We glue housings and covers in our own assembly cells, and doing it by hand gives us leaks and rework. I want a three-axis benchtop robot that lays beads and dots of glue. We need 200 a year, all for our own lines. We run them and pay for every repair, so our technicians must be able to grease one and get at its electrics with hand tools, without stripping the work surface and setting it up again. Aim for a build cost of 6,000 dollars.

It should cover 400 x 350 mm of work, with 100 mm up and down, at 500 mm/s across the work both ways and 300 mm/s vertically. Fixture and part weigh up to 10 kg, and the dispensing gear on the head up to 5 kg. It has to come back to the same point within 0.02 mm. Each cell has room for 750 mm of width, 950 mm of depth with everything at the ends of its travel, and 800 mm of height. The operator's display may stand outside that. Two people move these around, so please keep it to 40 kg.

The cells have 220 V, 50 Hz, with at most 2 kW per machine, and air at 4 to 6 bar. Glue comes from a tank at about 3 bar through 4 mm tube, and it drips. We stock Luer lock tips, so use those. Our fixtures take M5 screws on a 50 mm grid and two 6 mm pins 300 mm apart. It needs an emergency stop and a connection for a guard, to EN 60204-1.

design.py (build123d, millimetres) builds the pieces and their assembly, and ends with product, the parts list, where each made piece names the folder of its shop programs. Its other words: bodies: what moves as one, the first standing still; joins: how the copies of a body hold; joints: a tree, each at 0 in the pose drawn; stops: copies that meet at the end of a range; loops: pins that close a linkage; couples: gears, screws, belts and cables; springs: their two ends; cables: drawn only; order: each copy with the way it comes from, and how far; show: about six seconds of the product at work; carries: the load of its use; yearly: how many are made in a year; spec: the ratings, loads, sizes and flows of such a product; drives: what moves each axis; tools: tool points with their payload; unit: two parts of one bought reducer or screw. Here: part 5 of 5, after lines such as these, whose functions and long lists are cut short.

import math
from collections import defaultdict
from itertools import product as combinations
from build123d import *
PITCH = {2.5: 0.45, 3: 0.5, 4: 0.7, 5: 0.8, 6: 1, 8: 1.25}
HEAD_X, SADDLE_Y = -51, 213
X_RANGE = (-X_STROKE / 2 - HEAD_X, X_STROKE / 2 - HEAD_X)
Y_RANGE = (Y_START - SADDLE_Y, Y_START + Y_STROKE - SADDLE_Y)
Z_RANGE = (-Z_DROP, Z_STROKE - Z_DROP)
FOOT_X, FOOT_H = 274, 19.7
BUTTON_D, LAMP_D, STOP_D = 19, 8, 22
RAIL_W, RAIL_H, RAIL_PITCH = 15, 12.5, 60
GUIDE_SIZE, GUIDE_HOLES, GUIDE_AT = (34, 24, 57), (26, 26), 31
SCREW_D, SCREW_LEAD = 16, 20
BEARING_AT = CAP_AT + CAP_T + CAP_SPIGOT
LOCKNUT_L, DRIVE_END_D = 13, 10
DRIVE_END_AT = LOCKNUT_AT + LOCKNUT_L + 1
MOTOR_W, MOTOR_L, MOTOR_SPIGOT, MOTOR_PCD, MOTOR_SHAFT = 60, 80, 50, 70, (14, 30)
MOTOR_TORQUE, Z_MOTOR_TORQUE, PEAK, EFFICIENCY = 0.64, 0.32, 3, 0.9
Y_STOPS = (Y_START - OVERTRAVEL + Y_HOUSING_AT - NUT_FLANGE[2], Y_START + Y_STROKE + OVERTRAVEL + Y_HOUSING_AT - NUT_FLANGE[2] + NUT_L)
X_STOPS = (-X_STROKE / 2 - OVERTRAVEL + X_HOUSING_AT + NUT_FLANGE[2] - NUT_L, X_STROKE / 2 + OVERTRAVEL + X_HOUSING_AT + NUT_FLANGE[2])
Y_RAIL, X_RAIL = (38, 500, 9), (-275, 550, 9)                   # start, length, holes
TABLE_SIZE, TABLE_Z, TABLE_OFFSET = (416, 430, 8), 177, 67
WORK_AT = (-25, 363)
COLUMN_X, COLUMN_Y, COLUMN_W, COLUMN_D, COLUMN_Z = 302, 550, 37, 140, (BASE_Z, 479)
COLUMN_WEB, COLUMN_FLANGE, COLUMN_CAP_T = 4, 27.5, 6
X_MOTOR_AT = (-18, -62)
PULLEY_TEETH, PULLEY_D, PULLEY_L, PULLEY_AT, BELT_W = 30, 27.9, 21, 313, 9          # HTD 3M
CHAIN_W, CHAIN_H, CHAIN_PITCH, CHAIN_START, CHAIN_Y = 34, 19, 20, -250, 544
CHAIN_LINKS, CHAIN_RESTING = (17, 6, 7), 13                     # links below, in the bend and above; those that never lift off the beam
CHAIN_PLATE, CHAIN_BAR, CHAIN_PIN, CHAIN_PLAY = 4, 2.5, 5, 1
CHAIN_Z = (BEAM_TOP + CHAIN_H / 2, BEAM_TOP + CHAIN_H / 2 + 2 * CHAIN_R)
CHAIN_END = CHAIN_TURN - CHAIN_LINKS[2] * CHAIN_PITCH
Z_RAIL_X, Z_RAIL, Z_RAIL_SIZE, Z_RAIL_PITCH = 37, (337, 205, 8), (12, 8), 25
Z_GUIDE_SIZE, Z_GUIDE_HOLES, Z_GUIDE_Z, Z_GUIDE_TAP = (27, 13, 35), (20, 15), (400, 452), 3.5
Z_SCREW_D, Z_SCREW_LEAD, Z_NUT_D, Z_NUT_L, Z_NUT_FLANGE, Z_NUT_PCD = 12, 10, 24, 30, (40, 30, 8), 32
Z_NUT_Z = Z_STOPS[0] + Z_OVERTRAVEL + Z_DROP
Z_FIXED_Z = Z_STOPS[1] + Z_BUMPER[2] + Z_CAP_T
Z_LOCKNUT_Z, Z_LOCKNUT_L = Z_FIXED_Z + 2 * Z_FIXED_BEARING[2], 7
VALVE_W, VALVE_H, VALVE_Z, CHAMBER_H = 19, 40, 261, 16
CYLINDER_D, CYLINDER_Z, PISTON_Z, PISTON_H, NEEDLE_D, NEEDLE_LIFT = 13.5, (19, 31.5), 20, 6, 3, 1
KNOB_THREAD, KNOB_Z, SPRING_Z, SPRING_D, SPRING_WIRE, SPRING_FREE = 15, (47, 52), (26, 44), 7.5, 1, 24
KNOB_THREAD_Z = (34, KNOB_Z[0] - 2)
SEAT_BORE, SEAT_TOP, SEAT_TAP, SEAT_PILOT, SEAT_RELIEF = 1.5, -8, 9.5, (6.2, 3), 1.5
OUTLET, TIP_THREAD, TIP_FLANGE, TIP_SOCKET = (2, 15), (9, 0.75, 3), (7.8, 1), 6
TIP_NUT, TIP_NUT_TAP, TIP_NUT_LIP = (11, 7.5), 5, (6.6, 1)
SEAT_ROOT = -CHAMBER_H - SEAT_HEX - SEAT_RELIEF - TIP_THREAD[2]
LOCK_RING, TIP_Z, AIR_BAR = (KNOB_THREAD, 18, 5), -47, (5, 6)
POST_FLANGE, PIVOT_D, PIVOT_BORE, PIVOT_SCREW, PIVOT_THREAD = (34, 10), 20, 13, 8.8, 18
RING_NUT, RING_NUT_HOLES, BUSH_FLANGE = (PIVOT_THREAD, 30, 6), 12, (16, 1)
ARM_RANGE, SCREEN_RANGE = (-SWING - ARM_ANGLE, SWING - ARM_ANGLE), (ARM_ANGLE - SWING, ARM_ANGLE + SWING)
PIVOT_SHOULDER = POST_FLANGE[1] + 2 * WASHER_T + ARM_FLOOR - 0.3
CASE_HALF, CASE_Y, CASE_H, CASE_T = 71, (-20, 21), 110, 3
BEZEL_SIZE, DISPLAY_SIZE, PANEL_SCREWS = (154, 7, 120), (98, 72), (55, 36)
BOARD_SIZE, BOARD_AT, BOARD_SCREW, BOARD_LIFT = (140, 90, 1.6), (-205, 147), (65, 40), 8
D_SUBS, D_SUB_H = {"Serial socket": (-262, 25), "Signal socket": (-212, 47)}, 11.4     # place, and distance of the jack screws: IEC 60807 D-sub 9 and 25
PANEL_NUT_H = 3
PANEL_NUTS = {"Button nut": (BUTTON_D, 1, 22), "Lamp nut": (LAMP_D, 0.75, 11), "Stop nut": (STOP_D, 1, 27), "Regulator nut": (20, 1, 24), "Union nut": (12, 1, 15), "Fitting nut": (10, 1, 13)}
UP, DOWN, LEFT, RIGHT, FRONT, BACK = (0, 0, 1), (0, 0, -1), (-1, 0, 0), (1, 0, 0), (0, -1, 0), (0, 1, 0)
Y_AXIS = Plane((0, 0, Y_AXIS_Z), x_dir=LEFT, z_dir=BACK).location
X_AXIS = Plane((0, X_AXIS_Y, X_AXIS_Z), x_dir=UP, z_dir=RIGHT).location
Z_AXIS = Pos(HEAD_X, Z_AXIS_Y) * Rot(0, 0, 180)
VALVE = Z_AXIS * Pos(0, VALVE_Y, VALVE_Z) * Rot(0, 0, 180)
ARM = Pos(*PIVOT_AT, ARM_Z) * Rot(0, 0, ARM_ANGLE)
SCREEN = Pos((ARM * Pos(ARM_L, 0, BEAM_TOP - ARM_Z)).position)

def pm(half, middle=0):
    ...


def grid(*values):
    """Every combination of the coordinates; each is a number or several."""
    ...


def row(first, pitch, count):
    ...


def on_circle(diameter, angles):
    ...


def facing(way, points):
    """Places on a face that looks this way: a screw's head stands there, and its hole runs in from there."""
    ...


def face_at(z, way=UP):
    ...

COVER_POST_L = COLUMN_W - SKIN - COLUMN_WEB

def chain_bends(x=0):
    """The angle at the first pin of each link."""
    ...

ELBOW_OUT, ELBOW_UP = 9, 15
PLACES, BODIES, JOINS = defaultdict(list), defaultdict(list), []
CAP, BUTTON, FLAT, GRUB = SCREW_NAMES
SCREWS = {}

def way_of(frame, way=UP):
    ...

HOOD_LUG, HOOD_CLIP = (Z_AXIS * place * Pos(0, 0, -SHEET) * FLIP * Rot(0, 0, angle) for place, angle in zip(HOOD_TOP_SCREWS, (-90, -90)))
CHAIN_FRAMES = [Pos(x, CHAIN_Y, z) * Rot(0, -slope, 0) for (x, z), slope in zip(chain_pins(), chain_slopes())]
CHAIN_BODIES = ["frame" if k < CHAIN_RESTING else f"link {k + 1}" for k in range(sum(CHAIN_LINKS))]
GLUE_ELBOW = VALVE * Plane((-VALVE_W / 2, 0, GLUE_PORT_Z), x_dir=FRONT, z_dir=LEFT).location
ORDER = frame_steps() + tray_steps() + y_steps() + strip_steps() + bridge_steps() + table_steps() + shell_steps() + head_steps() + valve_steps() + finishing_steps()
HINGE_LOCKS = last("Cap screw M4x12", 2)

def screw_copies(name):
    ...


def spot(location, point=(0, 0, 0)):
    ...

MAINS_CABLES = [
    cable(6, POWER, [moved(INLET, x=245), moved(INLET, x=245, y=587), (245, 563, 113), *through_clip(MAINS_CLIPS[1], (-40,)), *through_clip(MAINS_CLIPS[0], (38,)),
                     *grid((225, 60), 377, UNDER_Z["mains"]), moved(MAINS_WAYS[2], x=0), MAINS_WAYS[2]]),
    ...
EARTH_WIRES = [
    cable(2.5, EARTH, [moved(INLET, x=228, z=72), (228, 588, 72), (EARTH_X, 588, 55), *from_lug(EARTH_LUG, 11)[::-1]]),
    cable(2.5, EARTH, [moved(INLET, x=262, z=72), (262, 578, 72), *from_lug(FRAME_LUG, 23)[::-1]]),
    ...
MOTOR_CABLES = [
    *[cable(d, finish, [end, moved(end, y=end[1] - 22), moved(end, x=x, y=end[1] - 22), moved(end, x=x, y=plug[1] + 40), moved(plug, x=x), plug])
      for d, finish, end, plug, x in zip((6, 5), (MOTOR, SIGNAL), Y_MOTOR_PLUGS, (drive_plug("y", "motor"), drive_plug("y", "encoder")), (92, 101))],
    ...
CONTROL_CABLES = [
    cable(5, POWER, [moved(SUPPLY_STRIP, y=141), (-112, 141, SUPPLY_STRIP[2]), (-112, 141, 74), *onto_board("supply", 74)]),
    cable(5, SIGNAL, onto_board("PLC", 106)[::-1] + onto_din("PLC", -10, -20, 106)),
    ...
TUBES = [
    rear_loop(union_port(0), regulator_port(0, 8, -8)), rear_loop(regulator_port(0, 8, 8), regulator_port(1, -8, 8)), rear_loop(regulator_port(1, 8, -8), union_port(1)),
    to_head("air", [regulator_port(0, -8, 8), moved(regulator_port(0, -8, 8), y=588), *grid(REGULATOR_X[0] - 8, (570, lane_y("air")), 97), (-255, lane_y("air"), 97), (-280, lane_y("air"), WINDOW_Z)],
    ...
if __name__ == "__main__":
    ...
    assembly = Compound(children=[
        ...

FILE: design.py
        *screw_copies("Cap screw M4x10"),  # Cap screw M4x10
        *screw_copies("Cap screw M4x12"),  # Cap screw M4x12
        *screw_copies("Cap screw M4x16"),  # Cap screw M4x16
        *screw_copies("Cap screw M4x6"),  # Cap screw M4x6
        *screw_copies("Cap screw M4x8"),  # Cap screw M4x8
        *screw_copies("Cap screw M5x12"),  # Cap screw M5x12
        *screw_copies("Cap screw M5x16"),  # Cap screw M5x16
        *screw_copies("Cap screw M5x18"),  # Cap screw M5x18
        *screw_copies("Cap screw M5x20"),  # Cap screw M5x20
        *screw_copies("Cap screw M5x45"),  # Cap screw M5x45
        *screw_copies("Cap screw M6x16"),  # Cap screw M6x16
        *screw_copies("Cap screw M8x16"),  # Cap screw M8x16
        *screw_copies("Countersunk screw M3x10"),  # Countersunk screw M3x10
        *screw_copies("Countersunk screw M3x12"),  # Countersunk screw M3x12
        *screw_copies("Countersunk screw M3x8"),  # Countersunk screw M3x8
        *screw_copies("Countersunk screw M4x12"),  # Countersunk screw M4x12
        *screw_copies("Countersunk screw M6x20"),  # Countersunk screw M6x20
        *screw_copies("Set screw M4x5"),  # Set screw M4x5
    ])


def tapped(size, places, depth, pitch=None, male=False):
    """Threads that run this deep under each place."""
    return [{"male": male, "d": size, "pitch": pitch or PITCH[size], "from": list(p.position), "to": list((p * Pos(0, 0, -depth)).position)} for p in places]


def male(size, top, length, pitch=None):
    return tapped(size, face_at(top), length, pitch, True)


def female(size, top, length, pitch=None):
    return tapped(size, face_at(top), length, pitch)


def made(name, material, finish, **more):
    return {name: {"folder": name.lower().replace(" ", "_"), "material": material, "finish": finish, **more}}


def bought(name, sold_as, finish="steel", grams=None, threads=None, **more):
    return {name: {"bought": sold_as, "finish": finish, **({"grams": grams} if grams else {}), **({"threads": threads} if threads else {}), **more}}


def bearing_rings(name, sold_as, grams=None):
    return bought(f"{name} outer ring", sold_as, grams=grams and 0.7 * grams) | bought(f"{name} inner ring", sold_as, grams=grams and 0.3 * grams)


def linear_guide(axis, size, rail, per_metre, block_grams, holes, screw, depth):
    sold_as = f"profile rail linear guide {size[0]} x {rail[1]} with two blocks" + (" and grease nipples" if axis != "Z" else "")
    threads = tapped(screw, facing(BACK, grid(pm(holes[0] / 2), size[1], pm(holes[1] / 2))), depth)
    return bought(f"{axis} rail", sold_as, grams=round(per_metre * rail[1])) | bought(f"{axis} guide block", sold_as, grams=block_grams, threads=threads)


def ball_screw(axis, sold_as, grams, thread):
    return bought(f"{axis} ball screw", sold_as, grams=grams[0], threads=thread) | bought(f"{axis} ball nut", sold_as, grams=grams[1])


def panel_nut(name, size, pitch):
    return bought(name, f"panel nut M{size} x {pitch}", "nickel", threads=female(size, PANEL_NUT_H, PANEL_NUT_H, pitch), material="brass C360")


def thrust(torque, lead):
    return round(2 * math.pi * torque * 1000 * EFFICIENCY / lead)


PLATE, PROFILE, BENT, STAINLESS, FREE_STAINLESS = "aluminium 6061-T6", "aluminium 6063-T6", "aluminium 5052-H32", "stainless steel 304", "stainless steel 303"
CLEAR, BLACK, BRUSHED, CHARCOAL = "anodised aluminium", "#26262b anodised", "brushed stainless steel", "#33343b paint"
SERVO_200 = "AC servo motor 200 W, 0.64 N m, 3000 rpm, 220 V 1.6 A, with 17 bit encoder"
SERVO_100 = "AC servo motor 100 W, 0.32 N m, 3000 rpm, 220 V 1.1 A, with 17 bit encoder and 24 V spring brake"
TOUCH_PANEL, E_STOP, CHAIN = "touch panel 5 inch, 24 V 5 W, RS-485", "emergency stop switch 22 mm, latching, two break contacts 24 V 3 A", "drag chain 14 x 26 R38, 30 links, with end brackets and strain relief clamps"
PIECES = {}
for entry in [
    *[made(n, PLATE, "aluminium") for n in ("Left side plate", "Right side plate", "Cross member", "Deck bar", "Deck rail", "Strip block", "Fixed block", "Bearing cap", "Float block", "Nut housing",
                                            "Y motor plate", "Y carriage", "X motor plate", "Z foot", "Z fixed block", "Z bearing cap", "Z motor plate", "Z nut housing", "Slide plate", "Cover stay")],
    *[made(n, PROFILE, CLEAR) for n in ("Y bed", "Saddle", "Left column", "Right column", "Beam", "X slider", "Z body", "Z cover")],
    *[made(n, PLATE, CLEAR) for n in ("Head carrier", "Cable cover", "Valve bracket")],
    *[made(n, PLATE, BLACK) for n in ("Table", "Table post", "Left cap", "Right cap", "Screen arm")],
    *[made(n, BENT, CLEAR) for n in ("Left deck", "Right deck", "Cover strip", "Column cover", "Beam cover")],
    *[made(n, STAINLESS, BRUSHED) for n in ("Flag", "X flag")],
    *[made(n, BENT, "aluminium") for n in ("Floor tray", "Column shim", "Chain shelf")],
    *[made(n, BENT, CHARCOAL) for n in ("Front panel", "Front cheek", "Rear panel", "Hood", "Head cover", "Arm lid")],
    made("Screen case", BENT, "#a4a4b0 paint"), made("Overlay", "PC", "#707884 plastic"), made("Bumper", "rubber", "black rubber"), made("Z bumper", "rubber", "black rubber"),
    made("Window liner", "PA12", "black plastic"),
    made("Pivot post", "free-cutting steel 11SMnPb30", "blackened steel", threads=male(PIVOT_THREAD, PIVOT_SHOULDER + 7.2, 5.7, 1)),
    made("Ring nut", "free-cutting steel 11SMnPb30", "blackened steel", threads=female(PIVOT_THREAD, RING_NUT[2], RING_NUT[2], 1)),
    *[made(n, "acetal (POM)", "black plastic") for n in ("Friction washer", "Thrust washer")],
    made("Valve body", PLATE, BLACK, threads=female(KNOB_THREAD, VALVE_H, VALVE_H - CYLINDER_Z[1], 1)),
    made("Valve chamber", FREE_STAINLESS, "stainless steel", threads=female(6, SEAT_TAP - CHAMBER_H, SEAT_TAP - SEAT_PILOT[1])),
    made("Valve seat", FREE_STAINLESS, "stainless steel", threads=male(6, SEAT_TOP, SEAT_TOP + CHAMBER_H - SEAT_PILOT[1]) + male(TIP_THREAD[0], SEAT_ROOT + TIP_THREAD[2], TIP_THREAD[2], TIP_THREAD[1])),
    made("Tip nut", FREE_STAINLESS, "stainless steel", threads=female(TIP_THREAD[0], TIP_NUT[1], TIP_NUT_TAP, TIP_THREAD[1])),
    made("Valve needle", FREE_STAINLESS, "stainless steel", threads=male(NEEDLE_D, PISTON_Z + 5, 5)),
    made("Valve piston", "brass C360", "brass", threads=female(NEEDLE_D, 5, 5)),
    made("Stroke knob", FREE_STAINLESS, "stainless steel", threads=male(KNOB_THREAD, KNOB_THREAD_Z[1], KNOB_THREAD_Z[1] - KNOB_THREAD_Z[0], 1)),
    made("Lock ring", PLATE, CLEAR, threads=female(KNOB_THREAD, LOCK_RING[2], LOCK_RING[2], 1)),
    made("Gland washer", "PTFE", "white plastic"), made("Valve spring", STAINLESS, "stainless steel"),
    made("Interface board", "FR4", "green"), bought("Workpiece", "sample workpiece, a moulded ring frame", "#1c1c20 plastic", material="ABS", prop=True),
    *[bought(name, f"{standard} M{size}x{length}", "stainless steel" if standard != CAP else "blackened steel") for name, (standard, size, length) in SCREWS.items()],
    *[bought(f"Dowel {size}", f"ISO2338 {size}") for size in ("4x12", "6x16", "6x18")], bought("Cheek shim", "ISO7089 M3"), bought("Clinch nut", "CLINCH M4"), bought("Standoff", f"STANDOFF M3x{BOARD_LIFT}"),
    bought("Foot nut", "ISO4032 M8"), bought("Inlet nut", "ISO4032 M3"), bought("Clip nut", "ISO4032 M3"), bought("Fan nut", "ISO4032 M4"), bought("Earth nut", "ISO4032 M4"), bought("Earth lug", "ring terminal M4 for the earth wire", "brass", 1.2),
    bought("Foot", "rubber machine foot 34 mm with M8 stud", "black rubber", 35, male(8, FOOT_H + 24, 24)),
    bought("Cover post", "hexagon spacer M4 x 32, male and female", "nickel", 10, male(4, 0, COLUMN_WEB - 0.2) + female(4, COVER_POST_L, 9)),
    bearing_rings("Bearing 7001", "angular contact ball bearing 7001, 12 x 28 x 8, matched pair", 21), bearing_rings("Bearing 6000", "BEARING 6000"),
    bearing_rings("Bearing 708", "angular contact ball bearing 708, 8 x 22 x 7, matched pair", 12), bearing_rings("Bearing 626", "BEARING 626"),
    bought("Circlip 10", "circlip DIN 471 10 x 1", "blackened steel", 0.4, flexible=True), bought("Circlip 6", "circlip DIN 471 6 x 0.7", "blackened steel", 0.1, flexible=True),
    bought("Locknut M12", "bearing locknut M12 x 1 with collar and locking screw", "blackened steel", 15, female(12, LOCKNUT_L, LOCKNUT_L - 4, 1)),
    bought("Locknut M8", "bearing locknut M8 x 1 with collar and locking screw", "blackened steel", 4, female(8, Z_LOCKNUT_L, Z_LOCKNUT_L - 1, 1)),
    *[linear_guide(axis, (RAIL_W, GUIDE_SIZE[1]), rail, 1.25, 150, GUIDE_HOLES, 4, 6) for axis, rail in (("X", X_RAIL), ("Y", Y_RAIL))],
    linear_guide("Z", (Z_RAIL_SIZE[0], Z_GUIDE_SIZE[1]), Z_RAIL, 0.65, 34, Z_GUIDE_HOLES, 3, Z_GUIDE_TAP),
    ball_screw("X", "ball screw 16 x 20, 574 long, with flanged nut", (775, 200), male(12, X_STOPS[1] + DRIVE_END_AT, 12, 1)),
    ball_screw("Y", "ball screw 16 x 20, 511 long, with flanged nut", (705, 200), male(12, Y_STOPS[1] + DRIVE_END_AT, 12, 1)),
    ball_screw("Z", "ball screw 12 x 10, 203 long, with flanged nut", (145, 90), male(8, Z_LOCKNUT_Z + Z_LOCKNUT_L + 1, 8, 1)),
    bought("Servo 200 W case", SERVO_200, "black paint", 660), bought("Servo 200 W rotor", SERVO_200, grams=160),
    bought("Servo 100 W case", SERVO_100, "black paint", 460), bought("Servo 100 W rotor", SERVO_100, grams=70),
    bought("Y coupling", "bellows coupling 30 x 32 with clamp hubs, bores 10 and 14", "aluminium", 42), bought("Z coupling", "bellows coupling 19 x 20 with clamp hubs, bores 6 and 8", "aluminium", 12),
    *[bought(name, f"timing pulley HTD 3M, {PULLEY_TEETH} teeth, bore {hole}", "aluminium", 26, tapped(4, facing(RIGHT, [(11.5, 0, 4)]), 11.5 - hole / 2))
      for name, hole in (("Screw pulley", DRIVE_END_D), ("Motor pulley", MOTOR_SHAFT[0]))],
    bought("Belt", "timing belt HTD 219-3M-9", "black rubber", 5, material="rubber"),
    bought("Photo sensor", "slotted photo sensor 24 V 15 mA, NPN, on while lit, slot 5 x 17", "black plastic", 5),
    bought("Chain link", CHAIN, "#34343c plastic", material="PA6"), *[bought(f"{end} chain end", CHAIN, "zinc steel", 20) for end in ("Fixed", "Moving")],
    bought("Servo drive", "AC servo drive 200 W, 220 V, 5 A peak, pulse and direction, with safe torque off, limit inputs, dynamic brake and brake output", "dark grey plastic", 700),
    bought("Power supply", "enclosed power supply 220 V to 24 V 3.2 A 75 W, on mounting brackets", "aluminium", 250), bought("DIN rail", "top hat rail 35 x 7.5, 180 long", "zinc steel", 61),
    bought("PLC", "PLC 24 V 5 W, 24 inputs for NPN sensors, 20 PNP outputs, three pulse axes, RS-232 and RS-485", "light grey plastic", 300),
    bought("Safety relay", "safety relay 24 V 2 W, two channels, monitored manual reset, contacts 6 A", "yellow plastic", 150),
    bought("Contactor", "contactor 230 V 12 A with mirror contact, coil 24 V 3 W", "grey plastic", 180),
    bought("Mains terminals", "terminal blocks 250 V 24 A for L and N, before and after the contactor, with six PE ways that grip the rail", "grey plastic", 70),
    *[bought(name, f"D-sub {pins} panel socket, 24 V 1 A", "nickel", grams, tapped(3, facing(UP, grid(pm(D_SUBS[name][1] / 2), 0, 0)), 4.5))
      for name, pins, grams in (("Serial socket", 9, 8), ("Signal socket", 25, 16))],
    bought("Jack screw", "D-sub jack screw with M3 stud", "nickel", 0.8, male(3, 0, 6)),
    bought("Guard socket", "M12 panel socket, four poles, 24 V 4 A, with bridging plug", "nickel", 25, male(12, 0, 10, 1)),
    bought("Tube clip", "nylon snap clip for a 4 mm line, M3 fixing", "black plastic", material="PA6"), bought("Cable clip", "nylon snap clip for a 6 mm cable, M3 fixing", "black plastic", material="PA6"),
    bought("Glue union", "push-in union for 4 mm tube with fixing lug, polypropylene, 10 bar", "white plastic", material="PP"),
    bought("Mains inlet", "IEC C14 inlet 250 V 10 A with fuse, switch and filter", "black plastic", 80),
    bought("Fan", "fan 60 x 20, 24 V 2 W", "black plastic", 45),
    bought("Filter regulator", "miniature air regulator 0.5 to 7 bar, with inlet filter and a gauge in its knob", "dark grey plastic", 110, male(20, 9, 9, 1)),
    bought("Tank regulator", "miniature precision air regulator 0.1 to 4 bar, with a gauge in its knob", "dark grey plastic", 110, male(20, 9, 9, 1)),
    bought("Bulkhead union", "push-in bulkhead union for 4 mm tube", "nickel", 14, male(12, 0, 12, 1)),
    bought("Hood fitting", "bulkhead elbow for 4 mm tube", "nickel", 12, male(10, 0, 6.5, 1)),
    bought("Solenoid valve", "solenoid valve 3/2, normally closed, 24 V 2 W, 7 bar", "light grey plastic", 45), bought("Junction box", "junction box, four ways, 24 V 2 A", "black plastic", 15),
    bought("Push button", "push button 19 mm, two changeover contacts 24 V 2 A", "stainless steel", 18, male(BUTTON_D, 0, 12, 1)), bought("Lamp", "LED indicator lamp 8 mm, 24 V 15 mA", "chrome", 5, male(LAMP_D, 0, 12, 0.75)),
    bought("Emergency stop", E_STOP, "black plastic", 35, male(STOP_D, 0, 14, 1)), bought("Emergency stop head", E_STOP, "#e8402c plastic", 10),
    *[panel_nut(name, size, pitch) for name, (size, pitch, _) in PANEL_NUTS.items()],
    bought("Touch panel", TOUCH_PANEL, "#1e1e24 plastic", 380, tapped(3, facing(BACK, grid(pm(PANEL_SCREWS[0]), CASE_Y[1] - CASE_Y[0] - CASE_T, pm(PANEL_SCREWS[1]))), 8)),
    bought("Touch panel glass", TOUCH_PANEL, "#4646f0 plastic", 40),
    bought("Stop pin", "hardened dowel pin ISO 8734, 4 m6 x 12", material="bearing steel 100Cr6"), bought("Seat O ring", "ORING 4.5x1", "black rubber", material="rubber FKM"),
    bought("Piston O ring", "ORING 10.5x1.5", "black rubber"), bought("Stem O ring", "ORING 3x1.5", "black rubber"), bought("Glue O ring", "ORING 3x2", "black rubber", material="rubber FKM"),
    bought("Cable bush", "flanged nylon cable bush for a 13 hole, bore 9", "black plastic", material="PA6"), bought("Toothed washer", "toothed lock washer DIN 6798 A 4.3"),
    bought("Valve elbow", "swivel elbow M5 with sealing ring, for 4 mm tube, stainless", "stainless steel", 6, male(5, 0, 4)), bought("Breather", "breather plug M3", "nickel", 0.5, male(3, 0, 3)),
    bought("Dispensing tip", "tapered dispensing tip 0.8 mm with Luer lock hub", "stainless steel", 1),
]:
    PIECES |= entry

def joint(name, kind, on, moves, frame, **more):
    return {"name": name, "type": kind, "on": on, "moves": moves, "at": spot(frame), "axis": way_of(frame), **more}


def servo(name, motor, copy, torque, lead, speed, brake=False):
    return {"joint": name, "by": [f"{motor} case-{copy}", f"{motor} rotor-{copy}"], "rated": thrust(torque, lead), "peak": thrust(PEAK * torque, lead), "speed": speed, "brake": brake}


def chain_joints():
    """Each link that can lift is a hinge between straight and the chain's bend, with a little play; the first can't go below the beam."""
    most = 180 / CHAIN_LINKS[1] + CHAIN_PLAY
    return [joint(CHAIN_BODIES[k], "hinge", CHAIN_BODIES[k - 1], CHAIN_BODIES[k], CHAIN_FRAMES[k] * Rot(90, 0, 0), limp=True,
                  range=[round(-bend - CHAIN_PLAY * (k > CHAIN_RESTING), 3), round(most - bend, 3)]) for k, bend in enumerate(chain_bends()) if k >= CHAIN_RESTING]


def rolled_chain(x):
    """The chain's hinges with the head at x; the second and the last find their place by the pin in the moving end."""
    first_hinge, _, *others, _ = [*zip(CHAIN_BODIES, chain_bends(x), chain_bends())][CHAIN_RESTING:]
    return {body: round(bend - rest, 3) for body, bend, rest in (first_hinge, *others)}


def work_path():
    tip, at, show = spot(VALVE), defaultdict(float), []
    rim = [{"x": WORK_AT[0] + x - tip[0], "y": tip[1] - WORK_AT[1] - y} for x, y in on_circle(142, row(180, 15, 25))]
    moves = [({"z": 60, "x": 125, "y": -100}, 0.9), (rim[0], 0.9), ({"z": -7}, 0.4), ({"needle": NEEDLE_LIFT}, 0.1), *[(point, 0.12) for point in rim[1:]],
             ({"needle": 0, "z": 60}, 0.4), ({"x": -140, "y": 220}, 0.8), ({"x": 0, "y": 0, "z": 0}, 0.8)]
    for goal, seconds in moves:
        count = max(1, math.ceil(abs(goal.get("x", at["x"]) - at["x"]) / (CHAIN_PITCH / 2)))
        for k in range(1, count + 1):
            move = {name: round(at[name] + (end - at[name]) * k / count, 1) for name, end in goal.items()}
            show.append({"move": move | (rolled_chain(move["x"]) if "x" in move else {}), "seconds": round(seconds / count, 3), "steady": "x" in move})
        at |= goal
    return show


def piston_force(bar):
    return round(bar / 10 * math.pi / 4 * (CYLINDER_D ** 2 - NEEDLE_D ** 2))


product = {
    "name": "Benchtop glue dispensing robot",
    "yearly": 200,
    "pieces": PIECES,
    "bodies": dict(BODIES),
    # Threadlocker goes on the screws of rails, blocks, nuts, supports, motors and pulleys, on the needle and on both ring nuts.
    # Of each pair of 4 mm dowels, one enters a reamed hole and the other a slot.
    "joins": JOINS,
    "joints": [
        joint("y", "slide", "frame", "table", Y_AXIS * Pos(0, 0, SADDLE_Y), range=Y_RANGE),
        joint("x", "slide", "frame", "head", X_AXIS * Pos(0, 0, HEAD_X), range=X_RANGE),
        joint("z", "slide", "head", "slide", Z_AXIS * Pos(0, 0, Z_NUT_Z), range=Z_RANGE),
        joint("y screw", "hinge", "frame", "y screw", Y_AXIS * Pos(0, 0, Y_STOPS[1] + BEARING_AT)),
        joint("x screw", "hinge", "frame", "x screw", X_AXIS * Pos(0, 0, X_STOPS[1] + BEARING_AT)),
        joint("x motor", "hinge", "frame", "x motor", X_AXIS * Pos(*X_MOTOR_AT, COLUMN_X)),
        joint("z screw", "hinge", "head", "z screw", Z_AXIS * Pos(0, 0, Z_FIXED_Z)),
        joint("needle", "slide", "slide", "needle", VALVE * Pos(0, 0, PISTON_Z), range=[0, NEEDLE_LIFT]),
        joint("arm", "hinge", "frame", "arm", ARM, range=ARM_RANGE, holds_by=[HINGE_LOCKS[0], "Pivot post-1"]),
        joint("screen", "hinge", "arm", "screen", SCREEN, range=SCREEN_RANGE, holds_by=[HINGE_LOCKS[1], "Pivot post-2"]),
        *chain_joints(),
    ],
    # The chain's bend rolls half as far as the head, from x = 16 to 216, and its nose clears the screen's arm by 30.
    "loops": [{"between": [CHAIN_BODIES[-1], "head"], "at": [CHAIN_END, CHAIN_Y, CHAIN_Z[1]], "axis": list(FRONT)}],
    "stops": [
        {"joint": "needle", "at": 0, "between": ["Valve needle-1", "Valve seat-1"]},
        {"joint": "needle", "at": NEEDLE_LIFT, "between": ["Valve piston-1", "Stroke knob-1"]},
        *[{"joint": "arm", "at": end, "between": ["Screen arm-1", "Stop pin-1"]} for end in ARM_RANGE],
        *[{"joint": "screen", "at": end, "between": ["Screen arm-1", "Stop pin-3"]} for end in SCREEN_RANGE],
    ],
    "couples": [
        *[{"follows": f"{axis.lower()} screw", "drive": axis.lower(), "ratio": -360 / lead, "between": [f"{axis} ball screw-1", f"{axis} ball nut-1"], "unit": True}
          for axis, lead in (("X", SCREW_LEAD), ("Y", SCREW_LEAD), ("Z", Z_SCREW_LEAD))],
        {"follows": "x motor", "drive": "x screw", "between": ["Motor pulley-1", "Screw pulley-1"], "belt": "Belt-1"},
    ],
    "drives": [
        servo("y", "Servo 200 W", 1, MOTOR_TORQUE, SCREW_LEAD, 500),
        servo("x", "Servo 200 W", 2, 0.97 * MOTOR_TORQUE, SCREW_LEAD, 500),
        servo("z", "Servo 100 W", 1, Z_MOTOR_TORQUE, Z_SCREW_LEAD, 300, brake=True),
        {"joint": "needle", "by": ["Valve body-1", "Valve piston-1"], "rated": piston_force(AIR_BAR[0]), "peak": piston_force(AIR_BAR[1]), "speed": 100},
    ],
    # The 5 kg hang on the tool holes of the Z cover, not on the tip
    "tools": [{"on": "Dispensing tip-1", "at": spot(VALVE, (0, 0, TIP_Z)), "payload_kg": 5}, {"on": "Table-1", "at": [0, SADDLE_Y + TABLE_OFFSET, TABLE_Z], "payload_kg": 10}],
    "springs": [{"copy": "Valve spring-1", "from": ["needle", spot(VALVE, (0, 0, SPRING_Z[0]))], "to": ["slide", spot(VALVE, (0, 0, SPRING_Z[1]))]}],
    # 220 V, 10 A from the fused, switched inlet to the mains terminals (Ø6, 1.5 mm2 with earth); from there to the 24 V supply (Ø5), and through the contactor (Ø6, out and back) to the three drives (Ø6).
    # Earth: from the inlet to a stud on the rear panel, one on the frame, and the terminals' PE ways. These take the earth cores of supply and drives, and a 1.5 mm2 wire through the chain to the head's shelf.
    # The hood has its own earth lead from the shelf; decks, cover strip, columns and their covers, beam cover, front panel and head cover are earthed through their screws and bare seats.
    # Each drive, 5 A peak: its motor (Ø6, 0.75 mm2 with earth, 4.8 A peak; Z Ø5, 0.5 mm2, 3.3 A peak) and its encoder (Ø5, 5 V); pulse, direction, servo on, alarm and alarm clear go to the PLC (Ø4).
    # Each drive's interlock lead from the board (Ø4): safe torque off, and both limit sensors of its axis, on which it brakes by itself: from 500 mm/s X and Y need 5 of the 9 mm before the rubber, Z 1.5 of 3.
    # 24 V, 3.2 A from the supply to the interface board (3 A fuse in a holder): PLC (Ø5), touch panel (Ø4, with RS-485), fan, safety relay, buttons, lamps and the four X and Y sensors.
    # The head's line (Ø4) ends in the junction box: two Z sensors, Z brake (0.3 A) and solenoid (0.1 A). The Z drive itself releases the brake, through a transistor with a 22 V clamp; the PLC works the solenoid's.
    # Safe 24 V, 1 A from the safety relay: contactor coil, the drives' safe torque off, brake and solenoid. The stop button and the guard socket (Ø4 each) lie in series in both of its channels.
    # Once dropped, the relay closes again only on the reset button's second contact, in series with the contactor's mirror contact. The panel's stop button is a break contact.
    # Rear sockets: RS-232 to the PLC for a pendant or PC (Ø4); eight inputs and eight outputs, 24 V, for foot switch, tank level and line signals (Ø6).
    # Air, 4 to 6 bar: filter regulator, solenoid, hood fitting, valve; the second regulator feeds the glue tank. The tank's hose plugs into the union behind the left column, and no glue enters a cover.
    "cables": MAINS_CABLES + EARTH_WIRES + MOTOR_CABLES + CONTROL_CABLES + TUBES,
    "order": ORDER,
    "show": work_path(),
    "carries": [{"on": ["Table-1"], "newtons": 100}],
    "spec": {
        "grams": 40000, "size": [None, None, 700], "volts": 220, "watts": 2000,
        "loads": [{"in": "Valve body-1", "bar": 6}, {"in": "Valve chamber-1", "bar": 7}],
        "flows": [{"of": "glue", "bar": 3, "in": spot(GLUE_ELBOW, (0, ELBOW_UP - 1, ELBOW_OUT)), "out": spot(VALVE, (0, 0, TIP_Z + 1)), "open": {"needle": NEEDLE_LIFT}, "shut": {"needle": 0}}],
    },
}
